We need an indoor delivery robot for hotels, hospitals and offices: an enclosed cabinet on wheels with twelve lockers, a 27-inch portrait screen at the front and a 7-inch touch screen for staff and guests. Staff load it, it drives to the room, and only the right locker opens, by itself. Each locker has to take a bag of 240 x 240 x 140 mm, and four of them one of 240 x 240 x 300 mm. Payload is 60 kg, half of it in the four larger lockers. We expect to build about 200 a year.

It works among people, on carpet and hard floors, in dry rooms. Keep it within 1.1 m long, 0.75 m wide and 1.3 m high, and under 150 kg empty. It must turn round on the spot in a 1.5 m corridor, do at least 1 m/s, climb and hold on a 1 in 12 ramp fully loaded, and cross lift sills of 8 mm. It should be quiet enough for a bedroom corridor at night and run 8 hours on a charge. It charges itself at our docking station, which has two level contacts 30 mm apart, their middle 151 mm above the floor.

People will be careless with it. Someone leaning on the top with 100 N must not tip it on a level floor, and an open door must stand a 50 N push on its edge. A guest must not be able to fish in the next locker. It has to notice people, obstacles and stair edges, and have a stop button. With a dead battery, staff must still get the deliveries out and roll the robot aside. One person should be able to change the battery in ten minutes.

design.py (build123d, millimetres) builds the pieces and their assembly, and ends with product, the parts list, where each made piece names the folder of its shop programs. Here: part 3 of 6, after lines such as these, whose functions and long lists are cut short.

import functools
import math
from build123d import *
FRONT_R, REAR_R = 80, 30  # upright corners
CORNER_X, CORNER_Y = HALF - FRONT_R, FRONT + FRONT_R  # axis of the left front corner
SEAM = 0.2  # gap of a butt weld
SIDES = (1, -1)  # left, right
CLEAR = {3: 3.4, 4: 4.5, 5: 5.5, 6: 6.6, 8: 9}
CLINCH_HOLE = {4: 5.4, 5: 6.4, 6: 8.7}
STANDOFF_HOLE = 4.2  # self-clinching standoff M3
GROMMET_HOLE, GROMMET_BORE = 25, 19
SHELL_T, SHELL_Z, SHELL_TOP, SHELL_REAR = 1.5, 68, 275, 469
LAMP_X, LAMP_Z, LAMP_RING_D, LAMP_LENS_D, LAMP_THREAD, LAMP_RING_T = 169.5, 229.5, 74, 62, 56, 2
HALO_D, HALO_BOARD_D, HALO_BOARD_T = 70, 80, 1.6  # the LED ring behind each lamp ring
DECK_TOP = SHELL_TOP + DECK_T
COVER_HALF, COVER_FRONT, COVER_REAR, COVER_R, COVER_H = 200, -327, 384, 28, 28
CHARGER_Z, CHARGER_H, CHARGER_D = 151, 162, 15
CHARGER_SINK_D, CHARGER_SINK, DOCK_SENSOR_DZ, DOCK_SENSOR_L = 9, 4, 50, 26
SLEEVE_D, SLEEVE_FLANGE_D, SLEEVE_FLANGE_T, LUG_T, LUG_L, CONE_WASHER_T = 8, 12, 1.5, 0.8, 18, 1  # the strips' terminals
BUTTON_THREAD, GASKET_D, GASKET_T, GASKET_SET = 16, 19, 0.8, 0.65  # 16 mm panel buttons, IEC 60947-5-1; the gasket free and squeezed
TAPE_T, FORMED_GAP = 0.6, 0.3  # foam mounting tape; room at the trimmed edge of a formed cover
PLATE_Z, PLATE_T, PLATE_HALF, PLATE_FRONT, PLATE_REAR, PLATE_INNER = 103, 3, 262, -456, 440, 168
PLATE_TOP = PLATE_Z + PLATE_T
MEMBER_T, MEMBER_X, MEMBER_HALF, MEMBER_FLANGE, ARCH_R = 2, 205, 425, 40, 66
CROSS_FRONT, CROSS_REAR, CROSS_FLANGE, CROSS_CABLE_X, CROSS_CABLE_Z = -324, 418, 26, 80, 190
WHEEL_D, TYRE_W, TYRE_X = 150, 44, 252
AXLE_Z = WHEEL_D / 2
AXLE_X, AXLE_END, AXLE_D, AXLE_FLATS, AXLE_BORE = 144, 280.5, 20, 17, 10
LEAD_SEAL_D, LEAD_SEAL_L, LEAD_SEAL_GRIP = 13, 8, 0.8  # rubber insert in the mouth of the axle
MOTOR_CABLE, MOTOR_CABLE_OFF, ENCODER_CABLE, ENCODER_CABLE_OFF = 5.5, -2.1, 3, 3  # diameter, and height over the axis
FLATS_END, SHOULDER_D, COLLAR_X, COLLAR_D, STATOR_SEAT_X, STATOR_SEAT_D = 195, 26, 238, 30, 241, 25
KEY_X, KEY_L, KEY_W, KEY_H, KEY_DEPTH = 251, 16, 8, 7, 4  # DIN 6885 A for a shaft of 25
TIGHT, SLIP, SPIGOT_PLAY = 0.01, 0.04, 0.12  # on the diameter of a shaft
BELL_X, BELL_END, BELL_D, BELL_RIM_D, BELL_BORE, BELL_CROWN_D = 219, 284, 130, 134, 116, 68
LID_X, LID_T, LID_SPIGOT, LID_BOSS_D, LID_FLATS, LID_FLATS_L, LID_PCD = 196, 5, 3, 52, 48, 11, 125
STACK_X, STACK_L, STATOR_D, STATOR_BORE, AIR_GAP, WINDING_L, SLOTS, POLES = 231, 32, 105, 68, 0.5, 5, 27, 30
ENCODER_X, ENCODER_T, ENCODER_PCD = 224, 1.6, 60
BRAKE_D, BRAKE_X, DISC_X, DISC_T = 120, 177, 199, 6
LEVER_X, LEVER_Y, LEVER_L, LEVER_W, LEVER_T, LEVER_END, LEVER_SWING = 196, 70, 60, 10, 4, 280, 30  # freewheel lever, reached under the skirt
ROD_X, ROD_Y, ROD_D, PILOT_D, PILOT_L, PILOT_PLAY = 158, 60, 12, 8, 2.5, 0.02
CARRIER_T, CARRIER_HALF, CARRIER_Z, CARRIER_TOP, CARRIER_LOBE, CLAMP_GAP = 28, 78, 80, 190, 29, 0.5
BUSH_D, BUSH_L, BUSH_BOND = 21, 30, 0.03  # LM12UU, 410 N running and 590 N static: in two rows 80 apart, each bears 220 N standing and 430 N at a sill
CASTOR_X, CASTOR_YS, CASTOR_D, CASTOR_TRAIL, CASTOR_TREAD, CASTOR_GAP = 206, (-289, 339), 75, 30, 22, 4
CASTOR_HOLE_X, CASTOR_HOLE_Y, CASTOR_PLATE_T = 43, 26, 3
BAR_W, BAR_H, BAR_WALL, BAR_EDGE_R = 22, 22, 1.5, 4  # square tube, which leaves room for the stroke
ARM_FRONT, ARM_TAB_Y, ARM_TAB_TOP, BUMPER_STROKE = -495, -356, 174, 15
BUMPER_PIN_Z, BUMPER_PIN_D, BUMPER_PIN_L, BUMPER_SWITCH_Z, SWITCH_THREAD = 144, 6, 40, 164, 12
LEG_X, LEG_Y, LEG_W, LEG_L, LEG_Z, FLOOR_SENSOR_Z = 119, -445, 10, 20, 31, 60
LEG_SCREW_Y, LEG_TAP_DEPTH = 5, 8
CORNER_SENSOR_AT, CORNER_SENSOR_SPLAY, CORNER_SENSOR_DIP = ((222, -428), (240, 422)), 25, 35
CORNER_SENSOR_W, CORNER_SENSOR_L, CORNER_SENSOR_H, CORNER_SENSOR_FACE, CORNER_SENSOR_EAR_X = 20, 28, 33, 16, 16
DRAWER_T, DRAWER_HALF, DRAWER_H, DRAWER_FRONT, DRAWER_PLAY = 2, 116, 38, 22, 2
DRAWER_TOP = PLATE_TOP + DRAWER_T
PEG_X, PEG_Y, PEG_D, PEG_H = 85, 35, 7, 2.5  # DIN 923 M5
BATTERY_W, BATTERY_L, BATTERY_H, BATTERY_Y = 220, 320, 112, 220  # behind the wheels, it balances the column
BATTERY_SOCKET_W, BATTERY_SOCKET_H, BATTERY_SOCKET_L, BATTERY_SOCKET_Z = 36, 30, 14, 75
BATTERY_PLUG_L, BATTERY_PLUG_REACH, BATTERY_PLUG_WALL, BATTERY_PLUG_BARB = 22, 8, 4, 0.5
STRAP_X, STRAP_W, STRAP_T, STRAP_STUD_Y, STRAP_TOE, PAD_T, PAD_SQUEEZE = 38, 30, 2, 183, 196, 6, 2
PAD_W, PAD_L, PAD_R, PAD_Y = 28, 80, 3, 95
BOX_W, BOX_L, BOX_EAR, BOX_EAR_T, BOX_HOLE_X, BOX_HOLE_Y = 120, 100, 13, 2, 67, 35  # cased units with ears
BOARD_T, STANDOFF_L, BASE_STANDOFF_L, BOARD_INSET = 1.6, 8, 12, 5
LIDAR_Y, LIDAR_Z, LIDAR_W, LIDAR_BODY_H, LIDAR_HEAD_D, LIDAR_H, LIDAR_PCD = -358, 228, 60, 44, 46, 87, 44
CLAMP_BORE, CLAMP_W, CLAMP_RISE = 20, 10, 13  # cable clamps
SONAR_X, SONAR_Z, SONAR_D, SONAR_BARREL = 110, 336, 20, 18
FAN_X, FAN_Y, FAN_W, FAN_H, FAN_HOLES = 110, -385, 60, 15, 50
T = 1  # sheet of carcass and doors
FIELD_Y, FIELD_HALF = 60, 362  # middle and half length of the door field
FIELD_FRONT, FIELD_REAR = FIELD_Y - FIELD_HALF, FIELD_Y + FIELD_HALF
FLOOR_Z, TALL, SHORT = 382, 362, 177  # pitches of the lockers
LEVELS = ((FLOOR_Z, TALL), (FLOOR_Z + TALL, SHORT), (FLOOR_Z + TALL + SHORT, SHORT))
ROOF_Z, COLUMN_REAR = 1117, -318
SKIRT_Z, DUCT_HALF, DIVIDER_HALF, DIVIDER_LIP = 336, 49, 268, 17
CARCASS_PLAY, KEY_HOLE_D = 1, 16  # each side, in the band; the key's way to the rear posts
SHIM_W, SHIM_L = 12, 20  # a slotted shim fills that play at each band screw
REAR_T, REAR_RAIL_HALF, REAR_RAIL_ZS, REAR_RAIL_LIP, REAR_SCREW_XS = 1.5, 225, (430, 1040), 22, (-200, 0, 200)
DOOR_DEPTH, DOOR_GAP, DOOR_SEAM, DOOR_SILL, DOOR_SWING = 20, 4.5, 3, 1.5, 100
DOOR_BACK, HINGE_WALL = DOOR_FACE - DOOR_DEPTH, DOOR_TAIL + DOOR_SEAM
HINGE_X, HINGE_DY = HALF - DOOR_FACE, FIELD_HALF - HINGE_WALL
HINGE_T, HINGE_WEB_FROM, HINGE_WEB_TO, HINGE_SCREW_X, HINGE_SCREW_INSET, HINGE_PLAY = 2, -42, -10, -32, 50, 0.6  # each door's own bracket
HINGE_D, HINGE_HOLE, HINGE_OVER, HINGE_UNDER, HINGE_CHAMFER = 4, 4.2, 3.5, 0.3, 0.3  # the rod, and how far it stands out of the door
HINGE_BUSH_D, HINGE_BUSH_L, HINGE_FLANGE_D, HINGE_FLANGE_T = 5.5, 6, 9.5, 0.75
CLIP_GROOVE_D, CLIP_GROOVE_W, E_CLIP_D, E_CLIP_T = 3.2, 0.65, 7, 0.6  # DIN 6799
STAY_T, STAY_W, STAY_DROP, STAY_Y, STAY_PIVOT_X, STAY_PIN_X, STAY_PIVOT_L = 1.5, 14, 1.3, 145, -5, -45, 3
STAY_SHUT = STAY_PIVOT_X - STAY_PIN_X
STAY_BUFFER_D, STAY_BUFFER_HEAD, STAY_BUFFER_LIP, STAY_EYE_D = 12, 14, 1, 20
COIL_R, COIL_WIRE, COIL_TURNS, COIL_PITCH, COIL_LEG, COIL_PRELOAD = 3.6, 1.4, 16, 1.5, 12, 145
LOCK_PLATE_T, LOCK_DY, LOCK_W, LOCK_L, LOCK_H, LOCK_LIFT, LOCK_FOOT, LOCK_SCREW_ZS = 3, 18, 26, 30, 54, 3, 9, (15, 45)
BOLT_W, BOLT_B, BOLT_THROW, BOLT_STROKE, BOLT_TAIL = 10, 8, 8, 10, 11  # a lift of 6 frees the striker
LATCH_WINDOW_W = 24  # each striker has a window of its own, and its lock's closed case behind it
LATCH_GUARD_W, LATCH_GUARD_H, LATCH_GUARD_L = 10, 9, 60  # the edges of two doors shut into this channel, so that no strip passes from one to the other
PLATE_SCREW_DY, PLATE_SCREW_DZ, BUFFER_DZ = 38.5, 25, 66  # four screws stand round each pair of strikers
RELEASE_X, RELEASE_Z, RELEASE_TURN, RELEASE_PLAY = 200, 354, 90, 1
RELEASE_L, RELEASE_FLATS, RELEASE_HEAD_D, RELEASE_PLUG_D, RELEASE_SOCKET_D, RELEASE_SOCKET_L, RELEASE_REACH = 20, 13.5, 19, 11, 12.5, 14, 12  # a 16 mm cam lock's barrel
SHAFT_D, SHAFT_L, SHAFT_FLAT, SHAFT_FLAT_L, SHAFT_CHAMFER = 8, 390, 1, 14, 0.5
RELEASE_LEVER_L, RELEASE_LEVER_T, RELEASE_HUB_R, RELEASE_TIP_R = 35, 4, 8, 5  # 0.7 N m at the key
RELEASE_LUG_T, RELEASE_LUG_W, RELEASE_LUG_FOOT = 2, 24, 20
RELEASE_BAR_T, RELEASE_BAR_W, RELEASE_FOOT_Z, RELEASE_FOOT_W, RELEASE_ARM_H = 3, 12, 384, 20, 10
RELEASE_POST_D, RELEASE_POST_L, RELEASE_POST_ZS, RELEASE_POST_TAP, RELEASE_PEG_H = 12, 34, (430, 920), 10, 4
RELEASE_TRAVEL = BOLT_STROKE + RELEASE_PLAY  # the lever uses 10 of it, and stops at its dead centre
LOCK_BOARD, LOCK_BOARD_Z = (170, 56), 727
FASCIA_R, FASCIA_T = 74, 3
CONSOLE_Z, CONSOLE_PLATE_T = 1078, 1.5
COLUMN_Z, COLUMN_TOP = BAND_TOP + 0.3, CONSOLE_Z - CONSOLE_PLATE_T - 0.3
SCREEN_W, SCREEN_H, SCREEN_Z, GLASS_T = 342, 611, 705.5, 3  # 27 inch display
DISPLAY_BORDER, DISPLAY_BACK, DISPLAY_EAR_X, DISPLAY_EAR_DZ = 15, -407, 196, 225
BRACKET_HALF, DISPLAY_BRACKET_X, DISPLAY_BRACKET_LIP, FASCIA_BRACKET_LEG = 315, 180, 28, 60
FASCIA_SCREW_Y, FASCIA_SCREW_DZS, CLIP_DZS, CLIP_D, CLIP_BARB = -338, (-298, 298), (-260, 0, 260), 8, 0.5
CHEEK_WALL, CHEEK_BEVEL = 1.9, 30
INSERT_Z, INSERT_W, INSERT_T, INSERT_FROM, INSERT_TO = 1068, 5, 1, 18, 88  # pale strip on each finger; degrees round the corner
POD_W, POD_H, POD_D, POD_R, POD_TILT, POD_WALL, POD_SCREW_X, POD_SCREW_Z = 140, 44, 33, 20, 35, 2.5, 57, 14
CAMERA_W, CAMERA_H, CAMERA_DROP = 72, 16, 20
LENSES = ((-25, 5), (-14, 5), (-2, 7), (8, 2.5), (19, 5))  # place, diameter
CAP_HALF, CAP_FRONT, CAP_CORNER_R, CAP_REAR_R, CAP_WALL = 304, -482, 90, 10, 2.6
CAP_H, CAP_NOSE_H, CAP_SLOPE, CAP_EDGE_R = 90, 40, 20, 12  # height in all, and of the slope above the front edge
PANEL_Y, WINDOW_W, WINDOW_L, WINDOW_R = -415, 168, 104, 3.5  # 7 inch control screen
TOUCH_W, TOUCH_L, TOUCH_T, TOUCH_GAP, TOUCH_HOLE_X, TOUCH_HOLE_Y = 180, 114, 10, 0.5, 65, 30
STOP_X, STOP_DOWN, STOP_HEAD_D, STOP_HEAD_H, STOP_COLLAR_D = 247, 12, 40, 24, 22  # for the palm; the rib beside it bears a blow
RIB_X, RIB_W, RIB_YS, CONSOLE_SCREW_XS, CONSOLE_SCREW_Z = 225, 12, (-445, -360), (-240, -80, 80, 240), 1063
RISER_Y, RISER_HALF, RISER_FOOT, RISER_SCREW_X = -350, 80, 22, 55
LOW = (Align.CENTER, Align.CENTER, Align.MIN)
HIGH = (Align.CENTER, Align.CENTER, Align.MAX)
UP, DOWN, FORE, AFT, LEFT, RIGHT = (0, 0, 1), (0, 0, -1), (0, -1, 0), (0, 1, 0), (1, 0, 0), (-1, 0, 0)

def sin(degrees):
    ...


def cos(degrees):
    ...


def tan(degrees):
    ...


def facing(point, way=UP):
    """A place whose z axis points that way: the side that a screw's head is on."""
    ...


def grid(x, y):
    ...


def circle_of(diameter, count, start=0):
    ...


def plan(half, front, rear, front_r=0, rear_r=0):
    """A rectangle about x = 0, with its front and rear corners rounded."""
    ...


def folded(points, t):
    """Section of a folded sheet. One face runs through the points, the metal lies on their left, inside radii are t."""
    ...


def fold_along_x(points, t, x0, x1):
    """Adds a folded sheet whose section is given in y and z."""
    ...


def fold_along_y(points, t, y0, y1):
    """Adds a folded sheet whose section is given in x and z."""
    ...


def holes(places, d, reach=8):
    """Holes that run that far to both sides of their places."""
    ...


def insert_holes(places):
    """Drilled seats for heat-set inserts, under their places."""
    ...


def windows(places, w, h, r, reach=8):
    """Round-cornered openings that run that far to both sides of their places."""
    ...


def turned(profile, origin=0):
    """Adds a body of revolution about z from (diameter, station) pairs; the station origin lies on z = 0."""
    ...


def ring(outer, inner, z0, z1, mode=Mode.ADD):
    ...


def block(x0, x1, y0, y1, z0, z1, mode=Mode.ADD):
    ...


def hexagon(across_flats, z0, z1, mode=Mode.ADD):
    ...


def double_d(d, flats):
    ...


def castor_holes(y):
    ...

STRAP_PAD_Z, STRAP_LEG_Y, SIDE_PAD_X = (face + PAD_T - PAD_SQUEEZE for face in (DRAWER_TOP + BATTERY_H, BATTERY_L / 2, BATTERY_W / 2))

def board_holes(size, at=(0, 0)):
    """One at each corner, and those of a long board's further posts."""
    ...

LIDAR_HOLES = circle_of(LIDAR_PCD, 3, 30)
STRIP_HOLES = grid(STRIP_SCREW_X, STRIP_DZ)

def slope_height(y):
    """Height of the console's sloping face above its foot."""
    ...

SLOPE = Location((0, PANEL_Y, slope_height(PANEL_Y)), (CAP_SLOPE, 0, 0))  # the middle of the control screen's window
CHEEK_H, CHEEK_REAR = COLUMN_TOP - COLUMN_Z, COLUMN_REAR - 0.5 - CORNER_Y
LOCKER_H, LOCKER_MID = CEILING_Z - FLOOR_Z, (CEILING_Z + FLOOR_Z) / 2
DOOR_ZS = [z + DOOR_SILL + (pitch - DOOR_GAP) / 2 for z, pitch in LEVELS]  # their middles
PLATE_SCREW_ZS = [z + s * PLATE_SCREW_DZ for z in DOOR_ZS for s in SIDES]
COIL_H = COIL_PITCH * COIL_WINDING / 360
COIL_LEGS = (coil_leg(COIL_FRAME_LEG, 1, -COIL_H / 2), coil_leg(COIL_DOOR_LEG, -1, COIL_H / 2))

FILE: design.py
def make_door_spring():
    """The coils are drawn as the sleeve that they fill"""
    with BuildPart() as spring:
        ring(2 * COIL_R + COIL_WIRE + 0.1, 2 * COIL_R - COIL_WIRE - 0.1, -(COIL_H + COIL_WIRE + 0.1) / 2, (COIL_H + COIL_WIRE + 0.1) / 2)
        for root, tip in COIL_LEGS:
            with Locations(Location(Plane(root, z_dir=tip - root))):
                Cylinder(COIL_WIRE / 2, COIL_LEG, align=LOW)
    return spring.part


LOCK_BOARD_HOLES = [(y, LOCK_BOARD_Z + z) for z, y in board_holes(LOCK_BOARD)]


def make_lock_plate():
    """Carries six locks, their board and their release bar, and closes the duct. x = 0 is its inner face, z = 0 its middle."""
    def at(y, z):
        return facing((0, y, z - LOCKER_MID), LEFT)

    with BuildPart() as plate:
        with BuildSketch(Plane.YZ):
            RectangleRounded(2 * DUCT_HALF - 1, LOCKER_H - 2, 2)
        extrude(amount=LOCK_PLATE_T)
        windows([at(s * LOCK_DY, z) for z in DOOR_ZS for s in SIDES], LATCH_WINDOW_W, 2 * LOCK_LIFT, 1)
        holes([at(0, z) for z in RELEASE_POST_ZS], PILOT_D + SEAM)
        holes([at(s * LOCK_DY, z + dz) for z in DOOR_ZS for s in SIDES for dz in LOCK_SCREW_ZS], CLEAR[3])
        holes([at(s * PLATE_SCREW_DY, z) for s in SIDES for z in PLATE_SCREW_ZS], CLEAR[5])
        holes([at(y, z) for y, z in LOCK_BOARD_HOLES], STANDOFF_HOLE)
    return plate.part


def make_latch_guard():
    """Its back lies on x = 0."""
    half = LATCH_GUARD_W / 2
    with BuildPart() as guard:
        extrude(folded([(LATCH_GUARD_H, half), (0, half), (0, -half), (LATCH_GUARD_H, -half)], T), amount=LATCH_GUARD_L / 2, both=True)
    return guard.part


# ================================================================ keyed release
BOLT_COLLAR_Z = 16
RELEASE_BAR_X = DIVIDER_HALF - RELEASE_POST_L - (RELEASE_PEG_H - RELEASE_BAR_T) / 2
RELEASE_POST_PROFILE = [(PILOT_D - 0.8, -PILOT_L), (PILOT_D, 0.4 - PILOT_L), (PILOT_D, 0), (RELEASE_POST_D, 0)]


def make_release_post():
    """Its pilot is plug-welded in the lock plate."""
    with BuildPart() as post:
        turned([(0, -PILOT_L), *RELEASE_POST_PROFILE, (RELEASE_POST_D, RELEASE_POST_L), (0, RELEASE_POST_L)])
        holes([(0, 0, RELEASE_POST_L)], 5, RELEASE_POST_TAP)  # tapped
    return post.part


def make_release_bar():
    """x = 0 is its face toward the locks, and z = 0 the sole of its foot. It hangs on two pegs, with an arm under the tail of each bolt."""
    t, toe = RELEASE_BAR_T, RELEASE_X - RELEASE_HUB_R - RELEASE_BAR_X
    arms = [z + BOLT_COLLAR_Z - RELEASE_PLAY - RELEASE_ARM_H / 2 - RELEASE_FOOT_Z for z in DOOR_ZS]
    slots = [z - RELEASE_TRAVEL / 2 - RELEASE_FOOT_Z for z in RELEASE_POST_ZS]
    with BuildPart() as bar:
        fold_along_y([(toe, 0), (0, 0), (0, slots[0])], t, -RELEASE_FOOT_W / 2, RELEASE_FOOT_W / 2)
        with BuildSketch(Plane.YZ):
            with Locations((0, slots[0])):
                Rectangle(RELEASE_BAR_W, arms[-1] - slots[0], align=(Align.CENTER, Align.MIN))
            with Locations(*[(0, z) for z in arms]):
                RectangleRounded(2 * LOCK_DY + BOLT_B + 4, RELEASE_ARM_H, 2)
            with Locations(*[(0, z) for z in slots]):
                RectangleRounded(RELEASE_FOOT_W, RELEASE_TRAVEL + RELEASE_FOOT_W, 4)
        extrude(amount=-t)
        with BuildSketch(Plane.YZ):
            with Locations(*[(0, z) for z in slots]):
                SlotOverall(PEG_D + RELEASE_TRAVEL, PEG_D + 0.4, rotation=90)
        extrude(amount=-t, mode=Mode.SUBTRACT)
    return bar.part


def make_release_shaft():
    """The end with the flat lies on z = 0."""
    with BuildPart() as shaft:
        ring(SHAFT_D, 0, -SHAFT_L, 0)
        chamfer(shaft.edges().filter_by(GeomType.CIRCLE), SHAFT_CHAMFER)
        block(SHAFT_D / 2 - SHAFT_FLAT, SHAFT_D, -SHAFT_D, SHAFT_D, -SHAFT_FLAT_L, 0, Mode.SUBTRACT)
    return shaft.part


def make_release_lever():
    """Welded on its shaft, in line with the flat."""
    with BuildPart() as lever:
        with BuildSketch():
            lean = math.degrees(math.asin((RELEASE_HUB_R - RELEASE_TIP_R) / RELEASE_LEVER_L))
            flank = [(x + r * sin(lean), r * cos(lean)) for x, r in ((0, RELEASE_HUB_R), (RELEASE_LEVER_L, RELEASE_TIP_R))]
            Polygon(*[(x, -y) for x, y in flank], *reversed(flank), align=None)
            Circle(RELEASE_HUB_R)
            with Locations((RELEASE_LEVER_L, 0)):
                Circle(RELEASE_TIP_R)
            Circle((SHAFT_D + SEAM) / 2, mode=Mode.SUBTRACT)
        extrude(amount=RELEASE_LEVER_T / 2, both=True)
    return lever.part


def make_release_lug():
    """Hangs under the floor, and bears the shaft just ahead of its lever; the origin is on the shaft, in the lug's rear face."""
    top = FLOOR_Z - T - RELEASE_Z
    with BuildPart() as lug:
        fold_along_x([(0, -RELEASE_LUG_W / 2), (0, top), (-RELEASE_LUG_FOOT, top)], RELEASE_LUG_T, -RELEASE_LUG_W / 2, RELEASE_LUG_W / 2)
        holes([facing((0, 0, 0), FORE)], SHAFT_D + 0.5)
    return lug.part


# ================================================================ front column
WALL_FACE = FIELD_FRONT - T
FASCIA_HALF, FASCIA_Y = CORNER_X + FASCIA_R, CORNER_Y - FASCIA_R
POD_ROOM_HALF = CAMERA_W / 2 + 10


def make_display_bracket():
    """y = 0 lies on the front wall; turned over, it serves the other side."""
    depth = DISPLAY_BACK - WALL_FACE
    with BuildPart() as bracket:
        with BuildSketch():
            add(folded([(DISPLAY_BRACKET_LIP, 0), (0, 0), (0, depth), (DISPLAY_BRACKET_LIP, depth)], T))
        extrude(amount=BRACKET_HALF, both=True)
        holes([facing((DISPLAY_EAR_X - DISPLAY_BRACKET_X, depth, s * DISPLAY_EAR_DZ), FORE) for s in SIDES], CLINCH_HOLE[4])
        windows([facing((0, depth / 2, z), LEFT) for z in (-200, 0, 200)], 60, 160, 20)
    return bracket.part


def make_fascia_bracket():
    """The origin is its heel, on the front wall; turned over, it serves the other side."""
    with BuildPart() as bracket:
        with BuildSketch():
            add(folded([(0, -FASCIA_BRACKET_LEG), (0, 0), (-REAR_RAIL_LIP, 0)], T))
        extrude(amount=BRACKET_HALF, both=True)
        holes([facing((0, FASCIA_SCREW_Y - WALL_FACE, dz), LEFT) for dz in FASCIA_SCREW_DZS], CLINCH_HOLE[4])
        holes([facing((0, FASCIA_SCREW_Y - WALL_FACE, dz), LEFT) for dz in CLIP_DZS], CLIP_D + 0.2)
    return bracket.part


SCREEN_WINDOW = (SCREEN_W + 2, SCREEN_H + 2, 1.5)

def make_fascia(spare=0):
    """The display's window is left that much smaller all round until it is routed."""
    def on_front(x, z):
        return facing((x, FASCIA_Y, z - COLUMN_Z), FORE)

    def on_sides(dzs):
        return [facing((s * FASCIA_HALF, FASCIA_SCREW_Y, SCREEN_Z + dz - COLUMN_Z), LEFT) for s in SIDES for dz in dzs]

    with BuildPart() as fascia:
        with BuildSketch():
            add(plan(FASCIA_HALF, FASCIA_Y, COLUMN_REAR - 0.5, FASCIA_R))
            add(plan(FASCIA_HALF - FASCIA_T, FASCIA_Y + FASCIA_T, 0, FASCIA_R - FASCIA_T), mode=Mode.SUBTRACT)
        extrude(amount=CHEEK_H)
        windows([on_front(0, SCREEN_Z)], SCREEN_WINDOW[0] - 2 * spare, SCREEN_WINDOW[1] - 2 * spare, SCREEN_WINDOW[2])
        windows([on_front(0, COLUMN_TOP)], 2 * POD_ROOM_HALF, 2 * CAMERA_DROP + 16, 5)
        holes([on_front(s * POD_SCREW_X, COLUMN_TOP - POD_SCREW_Z) for s in SIDES], CLEAR[4])
        holes(on_sides(FASCIA_SCREW_DZS), CLEAR[5])
        holes(on_sides(CLIP_DZS), CLIP_D + 3)
    return fascia.part


def corner_strip(radius, t):
    """It lies about the axis of the left corner, centred on z = 0; turned over, it serves the right one."""
    with BuildPart() as strip:
        with BuildSketch(Plane.XZ.rotated((0, 0, INSERT_FROM - 90))):
            with Locations((radius + t / 2, 0)):
                Rectangle(t, INSERT_W)
        revolve(axis=Axis.Z, revolution_arc=INSERT_TO - INSERT_FROM)
    return strip.part


def make_corner_insert():
    return corner_strip(FRONT_R + TAPE_T, INSERT_T)


POD_BROW, POD_RECESS, POD_RIM_R = 4, 1.5, 2.5
POD_FACE = Location((0, (CAMERA_DROP - POD_BROW) * tan(POD_TILT) - POD_D, -CAMERA_DROP), (90 + POD_TILT, 0, 0))  # z looks where the camera looks
CAMERA_SEAT = POD_FACE * Pos(0, 0, -POD_RECESS - POD_WALL)


def make_camera_pod():
    """It hangs from the origin, with its back on the fascia."""
    with BuildPart() as pod:
        with BuildSketch(Plane.XZ):
            add(plan(POD_W / 2, -POD_H, 0, POD_R))
        extrude(amount=POD_D)
        split(bisect_by=Plane(POD_FACE), keep=Keep.BOTTOM)
        fillet(pod.faces().sort_by_distance(POD_FACE.position)[0].edges().filter_by(lambda edge: edge.center().Z < -POD_BROW - 1), POD_RIM_R)
        extrude(POD_FACE * plan(POD_W / 2 - 9, -22, 15, POD_R - 8, 2), amount=-POD_RECESS, mode=Mode.SUBTRACT)
        extrude(CAMERA_SEAT * plan(POD_ROOM_HALF, -CAMERA_H / 2 - 3, 40), amount=-POD_H, mode=Mode.SUBTRACT)
        with BuildSketch(POD_FACE):
            SlotOverall(CAMERA_W + 0.6, CAMERA_H + 0.6)
        extrude(amount=-2 * POD_WALL, mode=Mode.SUBTRACT)
        insert_holes([facing((s * POD_SCREW_X, 0, -POD_SCREW_Z), AFT) for s in SIDES])
    return pod.part


RIB_HOLES = [(s * RIB_X, y) for s in SIDES for y in RIB_YS]
RISER_HOLES = [(s * RISER_SCREW_X, RISER_Y + RISER_FOOT / 2 + 1) for s in SIDES]
CONSOLE_WINDOW_Y = -395


def make_console_plate():
    """Floor of the console; its top lies on z = 0."""
    half = CONSOLE_SCREW_XS[-1] + 16
    with BuildPart() as plate:
        extrude(plan(CAP_HALF - 0.5, CAP_FRONT + 0.5, COLUMN_REAR - 0.5, CAP_CORNER_R, CAP_REAR_R), amount=-CONSOLE_PLATE_T)
        fold_along_x([(WALL_FACE, CONSOLE_SCREW_Z - CONSOLE_Z - 11), (WALL_FACE, 0), (COLUMN_REAR - 5, 0)], CONSOLE_PLATE_T, -half, half)
        holes(RIB_HOLES, CLEAR[4])
        holes(RISER_HOLES, CLINCH_HOLE[4])
        holes([facing((x, WALL_FACE, CONSOLE_SCREW_Z - CONSOLE_Z), FORE) for x in CONSOLE_SCREW_XS], CLEAR[5], 4)
        windows([(0, CONSOLE_WINDOW_Y, 0)], 2 * RIB_X - 60, 56, 15)
    return plate.part


def under_slope(y, depth):
    return slope_height(y) - depth / cos(CAP_SLOPE)


def rib_section():
    middle, front, rear = sum(RIB_YS) / 2, RIB_YS[0] - 8, RIB_YS[1] + 8
    with BuildSketch() as section:
        with Locations((-middle, 0)):
            Polygon((front, 0), (rear, 0), (rear, under_slope(rear, CAP_WALL)), (front, under_slope(front, CAP_WALL)), align=None)
        with Locations((4, 32)):
            RectangleRounded(56, 36, 14, mode=Mode.SUBTRACT)
    return section.sketch


def make_console_rib():
    """Bonded under the console's sloping face; y = 0 lies midway between its screws."""
    with BuildPart() as rib:
        extrude(Plane.YZ * rib_section(), amount=RIB_W / 2, both=True)
        insert_holes([facing((0, y - sum(RIB_YS) / 2), DOWN) for y in RIB_YS])
    return rib.part


TOUCH_DEPTH = CAP_WALL + TOUCH_GAP + TOUCH_T
TOUCH_SEAT = SLOPE * Pos(0, 0, -TOUCH_DEPTH)


def make_screen_bracket():
    """Screwed down by its rear foot; the front leg stands on the console plate and bears a push on the screen"""
    nose = PANEL_Y - TOUCH_HOLE_Y - 8
    t = CONSOLE_PLATE_T
    with BuildPart() as bracket:
        fold_along_x([(RISER_Y + RISER_FOOT, t), (RISER_Y, t), (RISER_Y, under_slope(RISER_Y, TOUCH_DEPTH)), (nose, under_slope(nose, TOUCH_DEPTH)), (nose, 0)], t, -RISER_HALF, RISER_HALF)
        holes(RISER_HOLES, CLEAR[4], 4)
        holes([TOUCH_SEAT * Pos(p) for p in grid(TOUCH_HOLE_X, TOUCH_HOLE_Y)], CLEAR[3], 4)
        windows([TOUCH_SEAT], 70, 36, 6, 4)
    return bracket.part


# ================================================================ bought units, drawn to their outer sizes
def make_stator():
    """Laminations, coils and spider of the hub motor kit; the stack starts at z = 0."""
    hub, web = STATOR_SEAT_X - STACK_X, STACK_L / 2 + 4
    with BuildPart() as stator:
        with BuildSketch():
            Circle(STATOR_D / 2)
            Circle(STATOR_BORE / 2, mode=Mode.SUBTRACT)
            with PolarLocations(STATOR_D / 2, SLOTS):
                Rectangle(5, 2.5, mode=Mode.SUBTRACT)
        extrude(amount=STACK_L)
        with PolarLocations(42.5, SLOTS, 180 / SLOTS):
            with Locations((0, 0, STACK_L / 2)):
                Box(13, 7.4, STACK_L + 2 * WINDING_L)
        ring(STATOR_BORE + 1, STATOR_SEAT_D, web - 3, web + 3)
        ring(40, STATOR_SEAT_D, hub, hub + 20)
        block(0, KEY_DEPTH - KEY_H - STATOR_SEAT_D / 2 - 0.3, -KEY_W / 2, KEY_W / 2, 0, STACK_L, Mode.SUBTRACT)
        seat = ENCODER_X + ENCODER_T - STACK_X
        with Locations(*[(x, y, seat) for x, y in ENCODER_HOLES]):
            Cylinder(3, web - seat, align=LOW)
        holes([(x, y, seat) for x, y in ENCODER_HOLES], 3, 7)
    return stator.part


ENCODER_HOLES = circle_of(ENCODER_PCD, 3)


def make_rotor():
    with BuildPart() as rotor:
        ring(BELL_BORE - SPIGOT_PLAY, STATOR_D + 2 * AIR_GAP, 0, STACK_L)
        with PolarLocations(STATOR_D / 2 + AIR_GAP, POLES):  # gaps between the magnets
            Box(5, 1, STACK_L, align=LOW, mode=Mode.SUBTRACT)
    return rotor.part


def make_encoder_board():
    with BuildPart() as board:
        ring(ENCODER_PCD + 7, 40, 0, ENCODER_T)
        holes(ENCODER_HOLES, 3.2)
    return board.part


def plain_ring(outer, inner, height):
    with BuildPart() as part:
        ring(outer, inner, 0, height)
    return part.part


def make_tyre():
    with BuildPart() as tyre:
        ring(WHEEL_D, BELL_D, 0, TYRE_W)
        fillet(tyre.edges().filter_by(GeomType.CIRCLE).group_by(SortBy.RADIUS)[-1], 3)
    return tyre.part


def make_brake():
    """Coil body, armature and end plate; it starts at the carrier's outer face."""
    origin = AXLE_X + CARRIER_T
    with BuildPart() as brake:
        turned([(0, origin), (40, origin), (40, BRAKE_X), (BRAKE_D, BRAKE_X), (BRAKE_D, DISC_X + DISC_T + 3.3), (LID_BOSS_D + 4, DISC_X + DISC_T + 3.3), (LID_BOSS_D + 4, DISC_X + DISC_T + 0.3),
                (BRAKE_D - 12, DISC_X + DISC_T + 0.3), (BRAKE_D - 12, DISC_X - 0.3), (LID_BOSS_D + 4, DISC_X - 0.3), (LID_BOSS_D + 4, FLATS_END), (0, FLATS_END)], origin)
        extrude(double_d(AXLE_D + 0.05, AXLE_FLATS + 0.2), amount=DISC_X - origin, mode=Mode.SUBTRACT)
        face = LEVER_X - 0.2 - origin  # the lug of the freewheel lever, with its pin and two stops
        block(-11, 18, BRAKE_D / 2 - 5, LEVER_Y + 20, face - 6, face)
        with Locations((0, LEVER_Y, face)):
            Cylinder(3, LEVER_T + 0.4, align=LOW)
            with Locations((0, 0, LEVER_T + 0.4)):
                Cylinder(5, 1.5, align=LOW)
            with Locations(Vector(-LEVER_W / 2 - 2, 16), Vector(LEVER_W / 2 + 2, 16).rotate(Axis.Z, -LEVER_SWING)):
                Cylinder(2, LEVER_T, align=LOW)
    return brake.part


def make_brake_lever():
    """Pushed down, it lifts the armature off the disc and stays there; its cam and its switch lie inside the brake"""
    with BuildPart() as lever:
        ring(16, 0, 0, LEVER_T)
        block(-LEVER_W / 2, LEVER_W / 2, 0, LEVER_L, 0, LEVER_T)
        with Locations((0, LEVER_L)):
            Cylinder(LEVER_W / 2, LEVER_END - LEVER_X, align=LOW)
        holes([(0, 0)], 6.1)
    return lever.part


def make_brake_disc():
    with BuildPart() as disc:
        Cylinder(BRAKE_D / 2 - 8, DISC_T, align=LOW)
        extrude(double_d(LID_BOSS_D + 0.1, LID_FLATS + 0.1), amount=DISC_T, mode=Mode.SUBTRACT)
    return disc.part


def make_lead_seal():
    with BuildPart() as seal:
        Cylinder((LEAD_SEAL_D + LEAD_SEAL_GRIP) / 2, LEAD_SEAL_L, align=LOW)
        for d, off in ((MOTOR_CABLE, MOTOR_CABLE_OFF), (ENCODER_CABLE, ENCODER_CABLE_OFF)):
            holes([(-off, 0)], d, LEAD_SEAL_L)
    return seal.part


def make_cable_clamp():
    """Its pad lies on z = 0, and the cables run along y. The ring is drawn shut, without its catch"""
    with BuildPart() as clamp:
        Box(CLAMP_BORE + 4, CLAMP_W + 4, 2.5, align=LOW)
        with BuildSketch(Plane.XZ):
            with Locations((0, CLAMP_RISE)):
                Circle(CLAMP_BORE / 2 + 1.5)
                Circle(CLAMP_BORE / 2, mode=Mode.SUBTRACT)
        extrude(amount=CLAMP_W / 2, both=True)
    return clamp.part


def make_stator_key():
    with BuildPart() as key:
        with BuildSketch():
            SlotOverall(KEY_L, KEY_W)
        extrude(amount=KEY_H)
    return key.part


CASTOR_AXLE_Z = CASTOR_D / 2 - PLATE_Z
CASTOR_FORK = CASTOR_TREAD + CASTOR_GAP / 2 + 1


def make_castor_plate():
    with BuildPart() as plate:
        with BuildSketch():
            RectangleRounded(2 * CASTOR_HOLE_X + 18, 2 * CASTOR_HOLE_Y + 18, 8)
        extrude(amount=-CASTOR_PLATE_T)
        turned([(0, -1), (56, -1), (56, -10), (12, -10), (12, -20), (22, -20), (22, -23), (0, -23)])  # race and king pin
        holes(grid(CASTOR_HOLE_X, CASTOR_HOLE_Y), CLEAR[6] + 0.4)
    return plate.part


def make_castor_fork():
    """The wheels trail toward +y."""
    with BuildPart() as fork:
        with BuildSketch(Plane.YZ) as side:
            Polygon((-30, -10), (-26, -34), (CASTOR_TRAIL - 6, CASTOR_AXLE_Z - 13), (CASTOR_TRAIL + 14, CASTOR_AXLE_Z - 8), (CASTOR_TRAIL, -10), align=None)
            fillet(side.vertices().sort_by(Axis.Y)[:3], 9)
        extrude(amount=CASTOR_FORK + 3, both=True)
        block(-CASTOR_FORK, CASTOR_FORK, -60, 60, -100, -19.9, Mode.SUBTRACT)
        holes([(0, 0, -15)], 12.1)
        with BuildSketch(Plane.YZ):
            with Locations((CASTOR_TRAIL, CASTOR_AXLE_Z)):
                Circle(4)
        extrude(amount=CASTOR_FORK + 11, both=True)
        for s in SIDES:
            with BuildSketch(Plane.YZ.offset(s * (CASTOR_FORK + 3))):
                with Locations((CASTOR_TRAIL, CASTOR_AXLE_Z)):
                    RegularPolygon(6.5, 6, major_radius=False)
            extrude(amount=s * 6)
    return fork.part


def make_castor_wheels():
    with BuildPart() as wheels:
        inner, outer = CASTOR_GAP / 2, CASTOR_GAP / 2 + CASTOR_TREAD
        half = [(12, inner), (CASTOR_D - 6, inner), (CASTOR_D, inner + 3), (CASTOR_D, outer - 3), (CASTOR_D - 6, outer), (56, outer), (52, outer - 2), (28, outer - 2), (24, outer + 0.8), (8.1, outer + 0.8)]
        turned(half + [(d, -z) for d, z in reversed(half)])
    return wheels.part


def make_bar_plug():
    with BuildPart() as plug:
        with BuildSketch():
            RectangleRounded(BAR_W, BAR_H, BAR_EDGE_R)
        extrude(amount=3)
        fillet(plug.edges().group_by(Axis.Z)[-1], 2)
        with BuildSketch():
            RectangleRounded(BAR_W - 2 * BAR_WALL, BAR_H - 2 * BAR_WALL, BAR_EDGE_R - BAR_WALL)
        extrude(amount=-12)
    return plug.part


BUMPER_PIN_THREAD_L = 9.5  # ISO 7379


def make_bumper_pin():
    """Shoulder screw; z = 0 is the end of the shoulder."""
    with BuildPart() as pin:
        turned([(0, -BUMPER_PIN_THREAD_L), (5, -BUMPER_PIN_THREAD_L), (5, 0), (BUMPER_PIN_D, 0), (BUMPER_PIN_D, BUMPER_PIN_L), (10, BUMPER_PIN_L), (10, BUMPER_PIN_L + 4.5), (0, BUMPER_PIN_L + 4.5)])
        hexagon(3, BUMPER_PIN_L + 2, BUMPER_PIN_L + 5, Mode.SUBTRACT)
    return pin.part


SWITCH_BARREL_L, PLUNGER_D = 16, 7


def make_bumper_switch():
    """Its shoulder lies on z = 0, behind the panel."""
    with BuildPart() as switch:
        block(-9, 9, -12, 34, -24, 0)
        Cylinder(SWITCH_THREAD / 2, SWITCH_BARREL_L, align=LOW)
        ring(PLUNGER_D + 0.1, 0, 0, SWITCH_BARREL_L, Mode.SUBTRACT)
        ring(PLUNGER_D + 2.1, 0, -BUMPER_STROKE - 3, 0, Mode.SUBTRACT)
    return switch.part


def make_switch_plunger():
    tip = MEMBER_T + CROSS_FRONT - ARM_TAB_Y
    with BuildPart() as plunger:
        turned([(0, -2), (PLUNGER_D + 2, -2), (PLUNGER_D + 2, 0), (PLUNGER_D, 0), (PLUNGER_D, tip - 1), (PLUNGER_D - 2, tip), (0, tip)])
    return plunger.part


def make_floor_sensor():
    with BuildPart() as sensor:
        Box(LEG_W, LEG_L, PLATE_Z - FLOOR_SENSOR_Z, align=HIGH)
        holes([(0, -LEG_SCREW_Y)], 4, LEG_TAP_DEPTH)
        holes([(0, s * 4, FLOOR_SENSOR_Z - PLATE_Z) for s in SIDES], 5, 1)
    return sensor.part


def make_corner_sensor():
    """It hangs from z = 0, and its slanted window looks down toward -y."""
    half, low = CORNER_SENSOR_L / 2, -CORNER_SENSOR_H
    brow, chin = Vector(0, -half, low + CORNER_SENSOR_FACE), Vector(0, CORNER_SENSOR_FACE * tan(CORNER_SENSOR_DIP) - half, low)
    window = facing((brow + chin) / 2, (0, -cos(CORNER_SENSOR_DIP), -sin(CORNER_SENSOR_DIP)))
    with BuildPart() as sensor:
        with BuildSketch(Plane.YZ):
            Polygon((half, 0), (-half, 0), (brow.Y, brow.Z), (chin.Y, chin.Z), (half, low), align=None)
        extrude(amount=CORNER_SENSOR_W / 2, both=True)
        with BuildSketch():
            SlotCenterToCenter(2 * CORNER_SENSOR_EAR_X, 10)
        extrude(amount=-BOX_EAR_T)
        holes([(s * CORNER_SENSOR_EAR_X, 0) for s in SIDES], CLEAR[3])
        holes([window * Pos(s * 4, 0) for s in SIDES], 5, 1)
    return sensor.part


BATTERY_SOCKET = facing((0, BATTERY_L / 2 + BATTERY_SOCKET_L, BATTERY_SOCKET_Z), AFT)


def plug_nose():
    """With a ramped barb on two faces."""
    half, reach = BATTERY_SOCKET_H / 2 - BATTERY_PLUG_WALL, BATTERY_PLUG_REACH
    with BuildPart() as nose:
        Box(BATTERY_SOCKET_W - 2 * BATTERY_PLUG_WALL, 2 * half, reach, align=HIGH)
        with BuildSketch(Plane.YZ):
            Polygon((half, -reach), (half + BATTERY_PLUG_BARB, -reach / 2), (-half - BATTERY_PLUG_BARB, -reach / 2), (-half, -reach), align=None)
        extrude(amount=5, both=True)
    return nose.part


def make_battery():
    nose = plug_nose()
    with BuildPart() as battery:
        Box(BATTERY_W, BATTERY_L, BATTERY_H, align=LOW)
        fillet(battery.edges(), 6)
        with Locations(BATTERY_SOCKET):
            Box(BATTERY_SOCKET_W, BATTERY_SOCKET_H, BATTERY_SOCKET_L, align=HIGH)
            add(nose, mode=Mode.SUBTRACT)
    return battery.part


def make_battery_plug():
    """Its shoulder lies on z = 0, and its leads leave toward +x; its contacts are left out"""
    nose = plug_nose()
    with BuildPart() as plug:
        Box(BATTERY_SOCKET_W, BATTERY_SOCKET_H, BATTERY_PLUG_L, align=LOW)
        fillet(plug.edges().filter_by(Axis.Z), 3)
        add(nose)
    return plug.part


SOCKET_INSET, SOCKET_H = 10, 8


def cased_unit(width, length, height, ear_holes, hole_d):
    """A finned case that stands on z = 0, with an ear at each end and a row of sockets on top."""
    with BuildPart() as unit:
        Box(width, length, height, align=LOW)
        Box(width + 2 * BOX_EAR, length, BOX_EAR_T, align=LOW)
        holes(ear_holes, hole_d)
        with Locations((0, -length / 6, height)):
            with GridLocations(8, 0, int(width / 8) - 1, 1):
                Box(4, length * 0.6, 8, mode=Mode.SUBTRACT)
        block(8 - width / 2, width / 2 - 8, length / 2 - SOCKET_INSET - 6, length / 2 - SOCKET_INSET + 6, height, height + SOCKET_H)
    return unit.part


DRIVER_H, COMPUTER_H, ANDROID_H, CONVERTER_L, CONVERTER_H = 31, 42, 28, 52, 26


def make_lidar():
    with BuildPart() as lidar:
        with BuildSketch():
            RectangleRounded(LIDAR_W, LIDAR_W, 6)
        extrude(amount=LIDAR_BODY_H)
        turned([(0, 1), (LIDAR_HEAD_D, 1), (LIDAR_HEAD_D, 62), (LIDAR_HEAD_D - 2, 63), (LIDAR_HEAD_D - 6, 82), (LIDAR_HEAD_D - 4, 83), (LIDAR_HEAD_D - 4, LIDAR_H), (0, LIDAR_H)])
        holes(LIDAR_HOLES, 3, 7)
    return lidar.part


def make_headlamp():
    """The rim of its lens lies on z = 0."""
    with BuildPart() as lamp:
        with BuildSketch(Plane.XZ):
            with BuildLine():
                Polyline((0, 6), (0, -34), (LAMP_THREAD / 2, -34), (LAMP_THREAD / 2, 0), (LAMP_LENS_D / 2, 0), (LAMP_LENS_D / 2, 0.8))
                TangentArc((0, 6), (LAMP_LENS_D / 2, 0.8), tangent=(1, 0))
            make_face()
        revolve(axis=Axis.Z)
    return lamp.part


def make_led_ring():
    """Its board lies behind z = 0, and its lit band stands in the shell's hole."""
    with BuildPart() as halo:
        ring(HALO_BOARD_D, LAMP_THREAD + 0.4, -HALO_BOARD_T, 0)
        ring(HALO_D, LAMP_THREAD + 2, 0, SHELL_T)
    return halo.part


def make_dock_sensor():
    with BuildPart() as sensor:
        turned([(0, -DOCK_SENSOR_L), (SWITCH_THREAD, -DOCK_SENSOR_L), (SWITCH_THREAD, 0), (16, 0), (15, 1.5), (0, 1.5)])
    return sensor.part


def make_ring_lug():
    with BuildPart() as lug:
        ring(9, 0, 0, LUG_T)
        block(0, LUG_L, -2.5, 2.5, 0, LUG_T)
        block(LUG_L - 9, LUG_L, -2.5, 2.5, 0, 5)
        holes([(0, 0)], 4.3)
    return lug.part


def peg(shoulder):
    """Flat-headed shoulder screw; z = 0 is the end of the shoulder."""
    with BuildPart() as screw:
        turned([(0, -7), (5, -7), (5, 0), (PEG_D, 0), (PEG_D, shoulder), (11, shoulder), (11, shoulder + 2.7), (0, shoulder + 2.7)])
        block(-6, 6, -0.6, 0.6, shoulder + 1.4, shoulder + 3, Mode.SUBTRACT)
    return screw.part


def make_ball_bush():
    """Its balls, cage and seals are left out"""
    with BuildPart() as bush:
        ring(BUSH_D - BUSH_BOND, ROD_D + SLIP, 0, BUSH_L)
    return bush.part


def hole_plug(d, head, wall, fingers):
    """The panel lies from z = 0 down; the fingers' long ramps wedge behind it."""
    tall, crown, deep, neck, ridge = 1.5, 0.3, 9, 0.4, 3.8
    ball, shank, barb = (head**2 / 4 + crown**2) / (2 * crown), d / 2 - 0.05, 0.51 * d + 0.2
    with BuildPart() as plug:
        Cylinder(head / 2, tall, align=LOW)
        with Locations((0, 0, tall - ball)):
            Sphere(ball, mode=Mode.INTERSECT)
        turned([(2 * r, z) for r, z in ((shank, 0), (shank, -neck), (barb, -ridge), (shank - 0.5, -deep), (shank - wall, -deep), (shank - wall, 0))])
        with Locations((0, 0, -2 * neck)):
            with PolarLocations(d / 2, fingers):
                Box(d / 2, 0.8 + 0.06 * d, deep, align=HIGH, mode=Mode.SUBTRACT)
    return plug.part


def make_speaker():
    with BuildPart() as speaker:
        turned([(36, 0), (42, 0), (42, -3), (26, -11), (22, -11), (22, -19), (0, -19), (0, -5), (12, -7)])
    return speaker.part


BUTTON_L = 26


def panel_button(head_d, head_h, dish):
    """Its bezel lies on z = 0."""
    with BuildPart() as button:
        turned([(0, -BUTTON_L), (BUTTON_THREAD, -BUTTON_L), (BUTTON_THREAD, 0), (head_d, 0), (head_d, head_h - 0.7), (head_d - 1.4, head_h), (head_d - 4, head_h), (head_d - 5, head_h - dish), (0, head_h - dish)])
    return button.part


def make_stop_button():
    """A mushroom over its collar, which lies on z = 0; its stroke and latch are left out"""
    tip = STOP_HEAD_H
    with BuildPart() as button:
        turned([(0, -BUTTON_L), (BUTTON_THREAD, -BUTTON_L), (BUTTON_THREAD, 0), (STOP_COLLAR_D, 0), (STOP_COLLAR_D, tip - 12),
                (STOP_HEAD_D, tip - 9), (STOP_HEAD_D, tip - 4), (STOP_HEAD_D - 12, tip), (0, tip)])
    return button.part


def make_release_lock():
    """Its head lies on z = 0."""
    with BuildPart() as lock:
        extrude(double_d(BUTTON_THREAD, RELEASE_FLATS), amount=-RELEASE_L)
        turned([(0, 0), (RELEASE_HEAD_D, 0), (RELEASE_HEAD_D, 1.2), (RELEASE_HEAD_D - 1.6, 2), (0, 2)])
        holes([(0, 0)], RELEASE_PLUG_D + 0.1, RELEASE_L)
    return lock.part


def make_release_plug():
    """Its wafers and its two stops are left out"""
    back, mouth, bore = -RELEASE_L - 0.2, -RELEASE_L - RELEASE_SOCKET_L, SHAFT_D + 0.2
    with BuildPart() as plug:
        turned([(0, 2), (RELEASE_PLUG_D, 2), (RELEASE_PLUG_D, back), (RELEASE_SOCKET_D, back), (RELEASE_SOCKET_D, mouth), (0, mouth)])
        block(-1.15, 1.15, -3.4, 3.4, -14, 2, Mode.SUBTRACT)  # keyway
        with BuildSketch(Plane.XY.offset(mouth)):
            Circle(bore / 2)
            with Locations((bore - SHAFT_FLAT, 0)):
                Rectangle(bore, bore, mode=Mode.SUBTRACT)
        extrude(amount=RELEASE_REACH, mode=Mode.SUBTRACT)
    return plug.part


def panel_nut(thread, across_flats, height):
    with BuildPart() as nut:
        hexagon(across_flats, 0, height)
        holes([(0, 0)], thread, 2 * height)
    return nut.part


SONAR_L, SONAR_GRIP = 16, 0.5  # the rubber sleeve is larger than its hole


def make_sonar():
    with BuildPart() as sonar:
        turned([(0, -SONAR_L), (SONAR_BARREL - 2, -SONAR_L), (SONAR_BARREL + SONAR_GRIP, 2 - SONAR_L), (SONAR_BARREL + SONAR_GRIP, 0), (SONAR_D, 0), (SONAR_D - 1, 1.2), (15, 1.2), (14.5, 0.6), (14, 1.2), (0, 1.2)])
    return sonar.part


def make_fan():
    with BuildPart() as fan:
        with BuildSketch():
            RectangleRounded(FAN_W, FAN_W, 4)
            Circle(FAN_W / 2 - 2, mode=Mode.SUBTRACT)
            Circle(13)
        extrude(amount=FAN_H)
        with PolarLocations(20.5, 7):
            with Locations((0, 0, FAN_H / 2)):
                Box(17, 12, 1, rotation=(35, 0, 0))
        holes(grid(FAN_HOLES / 2, FAN_HOLES / 2), 4, FAN_H)
    return fan.part


def grommet(panel):
    """The panel lies from z = 0 down."""
    with BuildPart() as part:
        turned([(GROMMET_BORE, 2), (30, 2), (31, 0), (GROMMET_HOLE, 0), (GROMMET_HOLE, -panel), (28, -panel), (GROMMET_HOLE, -panel - 2), (GROMMET_BORE, -panel - 2)])
    return part.part


def make_lock():
    """x = 0 lies on the lock plate, z = 0 on the striker. The case closes round striker and bolt; only the bolt's tail stands out, at the back."""
    x, play, top = -LOCK_W / 2, 0.1, BOLT_COLLAR_Z + 4 + BOLT_STROKE
    with BuildPart() as lock:
        block(-LOCK_L, 0, -LOCK_W / 2, LOCK_W / 2, -LOCK_FOOT, LOCK_LIFT + LOCK_H)
        block(2 - LOCK_L, 0, -LATCH_WINDOW_W / 2, LATCH_WINDOW_W / 2, -LOCK_LIFT, LOCK_LIFT, Mode.SUBTRACT)
        block(x - BOLT_W / 2 - play, x + BOLT_W / 2 + play, -BOLT_B / 2 - play, BOLT_B / 2 + play, LOCK_LIFT - BOLT_THROW - 1, BOLT_COLLAR_Z, Mode.SUBTRACT)
        block(x - BOLT_W / 2 - play, x + BOLT_W / 2 + play, -BOLT_B / 2 - 2.5, BOLT_B / 2 + 2.5, BOLT_COLLAR_Z, top, Mode.SUBTRACT)
        block(-LOCK_L, x, -BOLT_B / 2 - play, BOLT_B / 2 + play, BOLT_COLLAR_Z, top, Mode.SUBTRACT)
        holes([facing((0, 0, z), LEFT) for z in LOCK_SCREW_ZS], 3, 7)
    return lock.part


def make_lock_bolt():
    """Its bevel looks at the door, so that the striker lifts it on closing; its tail lifts it without power."""
    back, tip = -LOCK_W / 2 - BOLT_W / 2, LOCK_LIFT - BOLT_THROW
    with BuildPart() as bolt:
        with BuildSketch(Plane.XZ):
            Polygon((back, tip), (back + 1, tip), (back + BOLT_W, LOCK_LIFT), (back + BOLT_W, BOLT_COLLAR_Z), (back, BOLT_COLLAR_Z), align=None)
        extrude(amount=BOLT_B / 2, both=True)
        block(back, back + BOLT_W, -BOLT_B / 2 - 2, BOLT_B / 2 + 2, BOLT_COLLAR_Z, BOLT_COLLAR_Z + 4)
        block(-LOCK_L - BOLT_TAIL, back, -BOLT_B / 2, BOLT_B / 2, BOLT_COLLAR_Z, BOLT_COLLAR_Z + 4)
    return bolt.part


def make_stay_buffer():
    """The stay lies from z = 0 down."""
    under = -STAY_T - STAY_BUFFER_LIP
    with BuildPart() as buffer:
        turned([(0, STAY_BUFFER_LIP), (STAY_BUFFER_D - 1, STAY_BUFFER_LIP), (STAY_BUFFER_HEAD - 0.6, 0), (STAY_BUFFER_D, 0), (STAY_BUFFER_D, -STAY_T),
                (STAY_BUFFER_HEAD, -STAY_T), (STAY_BUFFER_HEAD, under - 0.5), (0, under - 0.5)])
    return buffer.part


def make_hinge_bush():
    """The underside of its flange lies on z = 0."""
    with BuildPart() as bush:
        bore, outer, end = HINGE_D + 0.06, HINGE_BUSH_D + 0.06, HINGE_FLANGE_T - HINGE_BUSH_L
        turned([(bore, end), (outer - 0.4, end), (outer, end + 0.3), (outer, 0), (HINGE_FLANGE_D, 0), (HINGE_FLANGE_D, HINGE_FLANGE_T), (bore, HINGE_FLANGE_T)])
    return bush.part


def make_hinge_clip():
    """Open toward +x."""
    with BuildPart() as clip:
        ring(E_CLIP_D, CLIP_GROOVE_D, 0, E_CLIP_T)
        block(0, E_CLIP_D, -1.35, 1.35, 0, E_CLIP_T, Mode.SUBTRACT)
    return clip.part


def make_door_buffer():
    with BuildPart() as buffer:
        turned([(0, 0), (10, 0), (8.4, -3), (0, -3)])
    return buffer.part


DISPLAY_FACE = FASCIA_Y + FASCIA_T + 0.3
DISPLAY_BOX_D = 14


def make_display():
    """Its back lies on z = 0, and y runs up the screen."""
    with BuildPart() as display:
        Box(SCREEN_W + 2 * DISPLAY_BORDER, SCREEN_H + 2 * DISPLAY_BORDER, DISPLAY_BACK - DISPLAY_FACE, align=LOW)
        with Locations((0, DISPLAY_EAR_DZ), (0, -DISPLAY_EAR_DZ)):
            Box(2 * DISPLAY_EAR_X + 20, 40, BOX_EAR_T, align=LOW)
        holes(grid(DISPLAY_EAR_X, DISPLAY_EAR_DZ), CLEAR[5])
        Box(160, 200, DISPLAY_BOX_D, align=HIGH)
        holes([(x, y, -DISPLAY_BOX_D) for x, y in grid(50, 50)], 4)  # VESA 100
    return display.part


def slab(width, length, height):
    with BuildPart() as part:
        Box(width, length, height, align=LOW)
    return part.part


def make_touch_screen():
    with BuildPart() as screen:
        Box(TOUCH_W, TOUCH_L, TOUCH_T, align=LOW)
        Box(56, 22, 6, align=HIGH)
        holes(grid(TOUCH_HOLE_X, TOUCH_HOLE_Y), 3, 6)
    return screen.part


CAMERA_L = 13


def make_camera():
    """The shoulder of its body lies on z = 0."""
    with BuildPart() as camera:
        Box(CAMERA_W + 14, CAMERA_H + 2, CAMERA_L, align=HIGH)
        with BuildSketch():
            SlotOverall(CAMERA_W, CAMERA_H)
        extrude(amount=POD_WALL - 0.5)
        for x, d in LENSES:
            holes([(x, 0, POD_WALL)], d, 2)
    return camera.part


CLIP_BASE = FRONT_R - CHEEK_WALL - FASCIA_R


def make_band_shim():
    """Its slot opens toward -y: it drops over the screw, and hangs there."""
    with BuildPart() as shim:
        block(-SHIM_W / 2, SHIM_W / 2, -SHIM_W / 2, SHIM_L - SHIM_W / 2, 0, CARCASS_PLAY)
        with BuildSketch():
            SlotCenterPoint((0, -SHIM_W / 2), (0, 0), CLEAR[4])
        extrude(amount=CARCASS_PLAY, mode=Mode.SUBTRACT)
    return shim.part


def make_cheek_clip():
    """Its pad lies on z = 0; two barbed legs spring through the fascia bracket."""
    catch = -CLIP_BASE - FASCIA_T - T - 0.1
    with BuildPart() as clip:
        turned([(0, 0), (18, 0), (18, -CLIP_BASE), (10, -CLIP_BASE), (10, -1.5), (CLIP_D, -1.5), (CLIP_D, catch), (CLIP_D + 0.2 + 2 * CLIP_BARB, catch - 0.5), (CLIP_D - 2, catch - 5), (5, catch - 5), (5, -1.5), (0, -1.5)])
        block(-1.5, 1.5, -4.9, 4.9, catch - 6, -1.5, Mode.SUBTRACT)
    return clip.part


# ================================================================ standard fasteners
KEY_SIZE = {3: 2.5, 4: 3, 5: 4, 6: 5, 8: 6}
CAP_HEAD = {3: 5.5, 4: 7, 5: 8.5, 6: 10, 8: 13}
NUT_SIZE, WASHER_SIZE = {5: (8, 4.7), 6: (10, 5.2)}, {3: (7, 0.5)}

CLINCH_BODY = {4: (7.9, 2), 5: (8.7, 2), 6: (11, 4)}


@functools.cache
def fastener(name):
    """A standard part by its name, such as "ISO7380 M4x8"."""
    standard, size = name.split()
    d, length = [*map(int, size[1:].split("x")), 0][:2]
    with BuildPart() as part:
        if standard == "ISO4762":
            turned([(0, -length), (d, -length), (d, 0), (CAP_HEAD[d], 0), (CAP_HEAD[d], d), (0, d)])
            hexagon(KEY_SIZE[d], d / 2, d, Mode.SUBTRACT)
        elif standard == "ISO7380":
            head, high = (1.9 if d < 6 else 1.75) * d, 0.55 * d
            turned([(0, -length), (d, -length), (d, 0), (head, 0), (head, 0.15 * high), (0.85 * head, 0.55 * high), (0.75 * d, high), (0, high)])
            hexagon(0.6 * d, 0.3 * high, high, Mode.SUBTRACT)
        elif standard == "ISO10642":
            turned([(0, -length), (d, -length), (d, -0.62 * d), (2.24 * d, 0), (0, 0)])
            hexagon(KEY_SIZE[d] - 0.5, -0.4 * d, 0, Mode.SUBTRACT)
        elif standard == "ISO4026":
            ring(d, 0, -length, 0)
            hexagon(d / 2, -0.6 * d, 0, Mode.SUBTRACT)
        elif standard == "ISO4032":
            hexagon(NUT_SIZE[d][0], 0, NUT_SIZE[d][1])
            holes([(0, 0)], d)
        elif standard == "ISO7040":
            across, high = NUT_SIZE[d]
            hexagon(across, 0, high)
            turned([(0, high), (1.5 * d, high), (1.3 * d, high + 0.3 * d), (0, high + 0.3 * d)])  # nylon ring
            holes([(0, 0)], d)
        elif standard == "ISO7089":
            ring(WASHER_SIZE[d][0], d + 0.2, 0, WASHER_SIZE[d][1])
        elif standard == "ISO7093":
            ring(3 * d, d + 0.3, 0, 1)
        elif standard == "CLINCH":
            ring(CLINCH_BODY[d][0], d, 0, CLINCH_BODY[d][1])
            ring(CLINCH_HOLE[d], d, -0.9, 0)
        elif standard == "STANDOFF":
            ring(STANDOFF_HOLE, d, 0, length)
        elif standard == "STUD":
            ring(d, 0, 0, length)
        elif standard == "INSERT":
            ring(d + 1, d, -length, 0)
    return part.part


# ================================================================ where the copies stand
HALVES = (Location(), Rot(0, 0, 180))  # left, right
CABINET_HALVES = [Pos(0, FIELD_Y) * half for half in HALVES]


def each(frames, *places):
    return [frame * place for frame in frames for place in places]


def on_level(points, z, way=UP):
    return [facing((x, y, z), way) for x, y in points]


def in_hub(x, points=((0, 0),), way=UP):
    return each(HALVES, *[Pos(x, 0, AXLE_Z) * Rot(0, 90, 0) * place for place in on_level(points, 0, way)])


def on_rods(z, way=UP):
    return each(HALVES, *on_level([(ROD_X, s * ROD_Y) for s in SIDES], z, way))


def at_both_sides(x, y, z, way=UP):
    return [facing((s * x, y, z), (s * way[0], way[1], way[2])) for s in SIDES]


CASTORS = [Pos(s * CASTOR_X, y, PLATE_Z) * Rot(0, 0, 180 if y < 0 else 0) for y in CASTOR_YS for s in SIDES]
CASTOR_HOLES = [p for y in CASTOR_YS for p in castor_holes(y)]
CHARGER = Location(Plane((0, SHELL_REAR, CHARGER_Z), x_dir=RIGHT, z_dir=AFT))
STRAP_PADS = [at for s in SIDES for at in (facing((0, s * PAD_Y, STRAP_PAD_Z), DOWN), facing((0, s * STRAP_LEG_Y, (DRAWER_TOP + STRAP_PAD_Z) / 2), (0, -s, 0)))]
SIDE_PADS = [Pos(SIDE_PAD_X, s * PAD_Y, PLATE_TOP + DRAWER_H - STRAP_W / 2 - 1) * Rot(0, -90, 0) for s in SIDES]
TERMINALS = [CHARGER * facing((x, y, -SLEEVE_FLANGE_T), DOWN) for x, y in STRIP_HOLES]
LUG_SEATS = [at * Pos(0, 0, LUG_T * (at.position.X > 0)) for at in TERMINALS]  # each strip has its lug under the left screw
BASE_BOARD_Z = PLATE_Z + BASE_STANDOFF_L
COVER_TOP = DECK_TOP + COVER_H
# Lockers 1 to 6 lie on the left and 7 to 12 on the right, numbered from the top
LOCKERS = [(half, z, end) for half in CABINET_HALVES for z in reversed(DOOR_ZS) for end in (-1, 1)]
DOORS = [half * Pos(HINGE_X, end * HINGE_DY, z) * Rot(90 + 90 * end, 0, 0) for half, z, end in LOCKERS]
DOOR_PITCHES = [pitch for _ in HALVES for _, pitch in reversed(LEVELS) for _ in SIDES]
DOOR_SIZES = {SHORT: "Short", TALL: "Tall"}
DOOR_TOPS = [half * Pos(HINGE_X, end * HINGE_DY, z + (pitch - DOOR_GAP) / 2) for (half, z, end), pitch in zip(LOCKERS, DOOR_PITCHES)]
HINGES = [Pos(0, 0, HINGE_PLAY / 2) * at for at in DOORS]  # each door hangs on its upper bush
HINGE_SEATS = [at * Pos(HINGE_SCREW_X, -HINGE_WALL, s * ((pitch - DOOR_GAP) / 2 - HINGE_SCREW_INSET)) for at, pitch in zip(HINGES, DOOR_PITCHES) for s in SIDES]
STAY_PIVOTS = [top * Pos(STAY_PIVOT_X, -end * STAY_Y) for top, (_, _, end) in zip(DOOR_TOPS, LOCKERS)]
STAYS = each(STAY_PIVOTS, Pos(0, 0, -STAY_DROP))
STAY_NUTS = each(STAY_PIVOTS, facing((-STAY_SHUT, 0, DOOR_GAP - DOOR_SILL - T), DOWN))  # under the sheet above
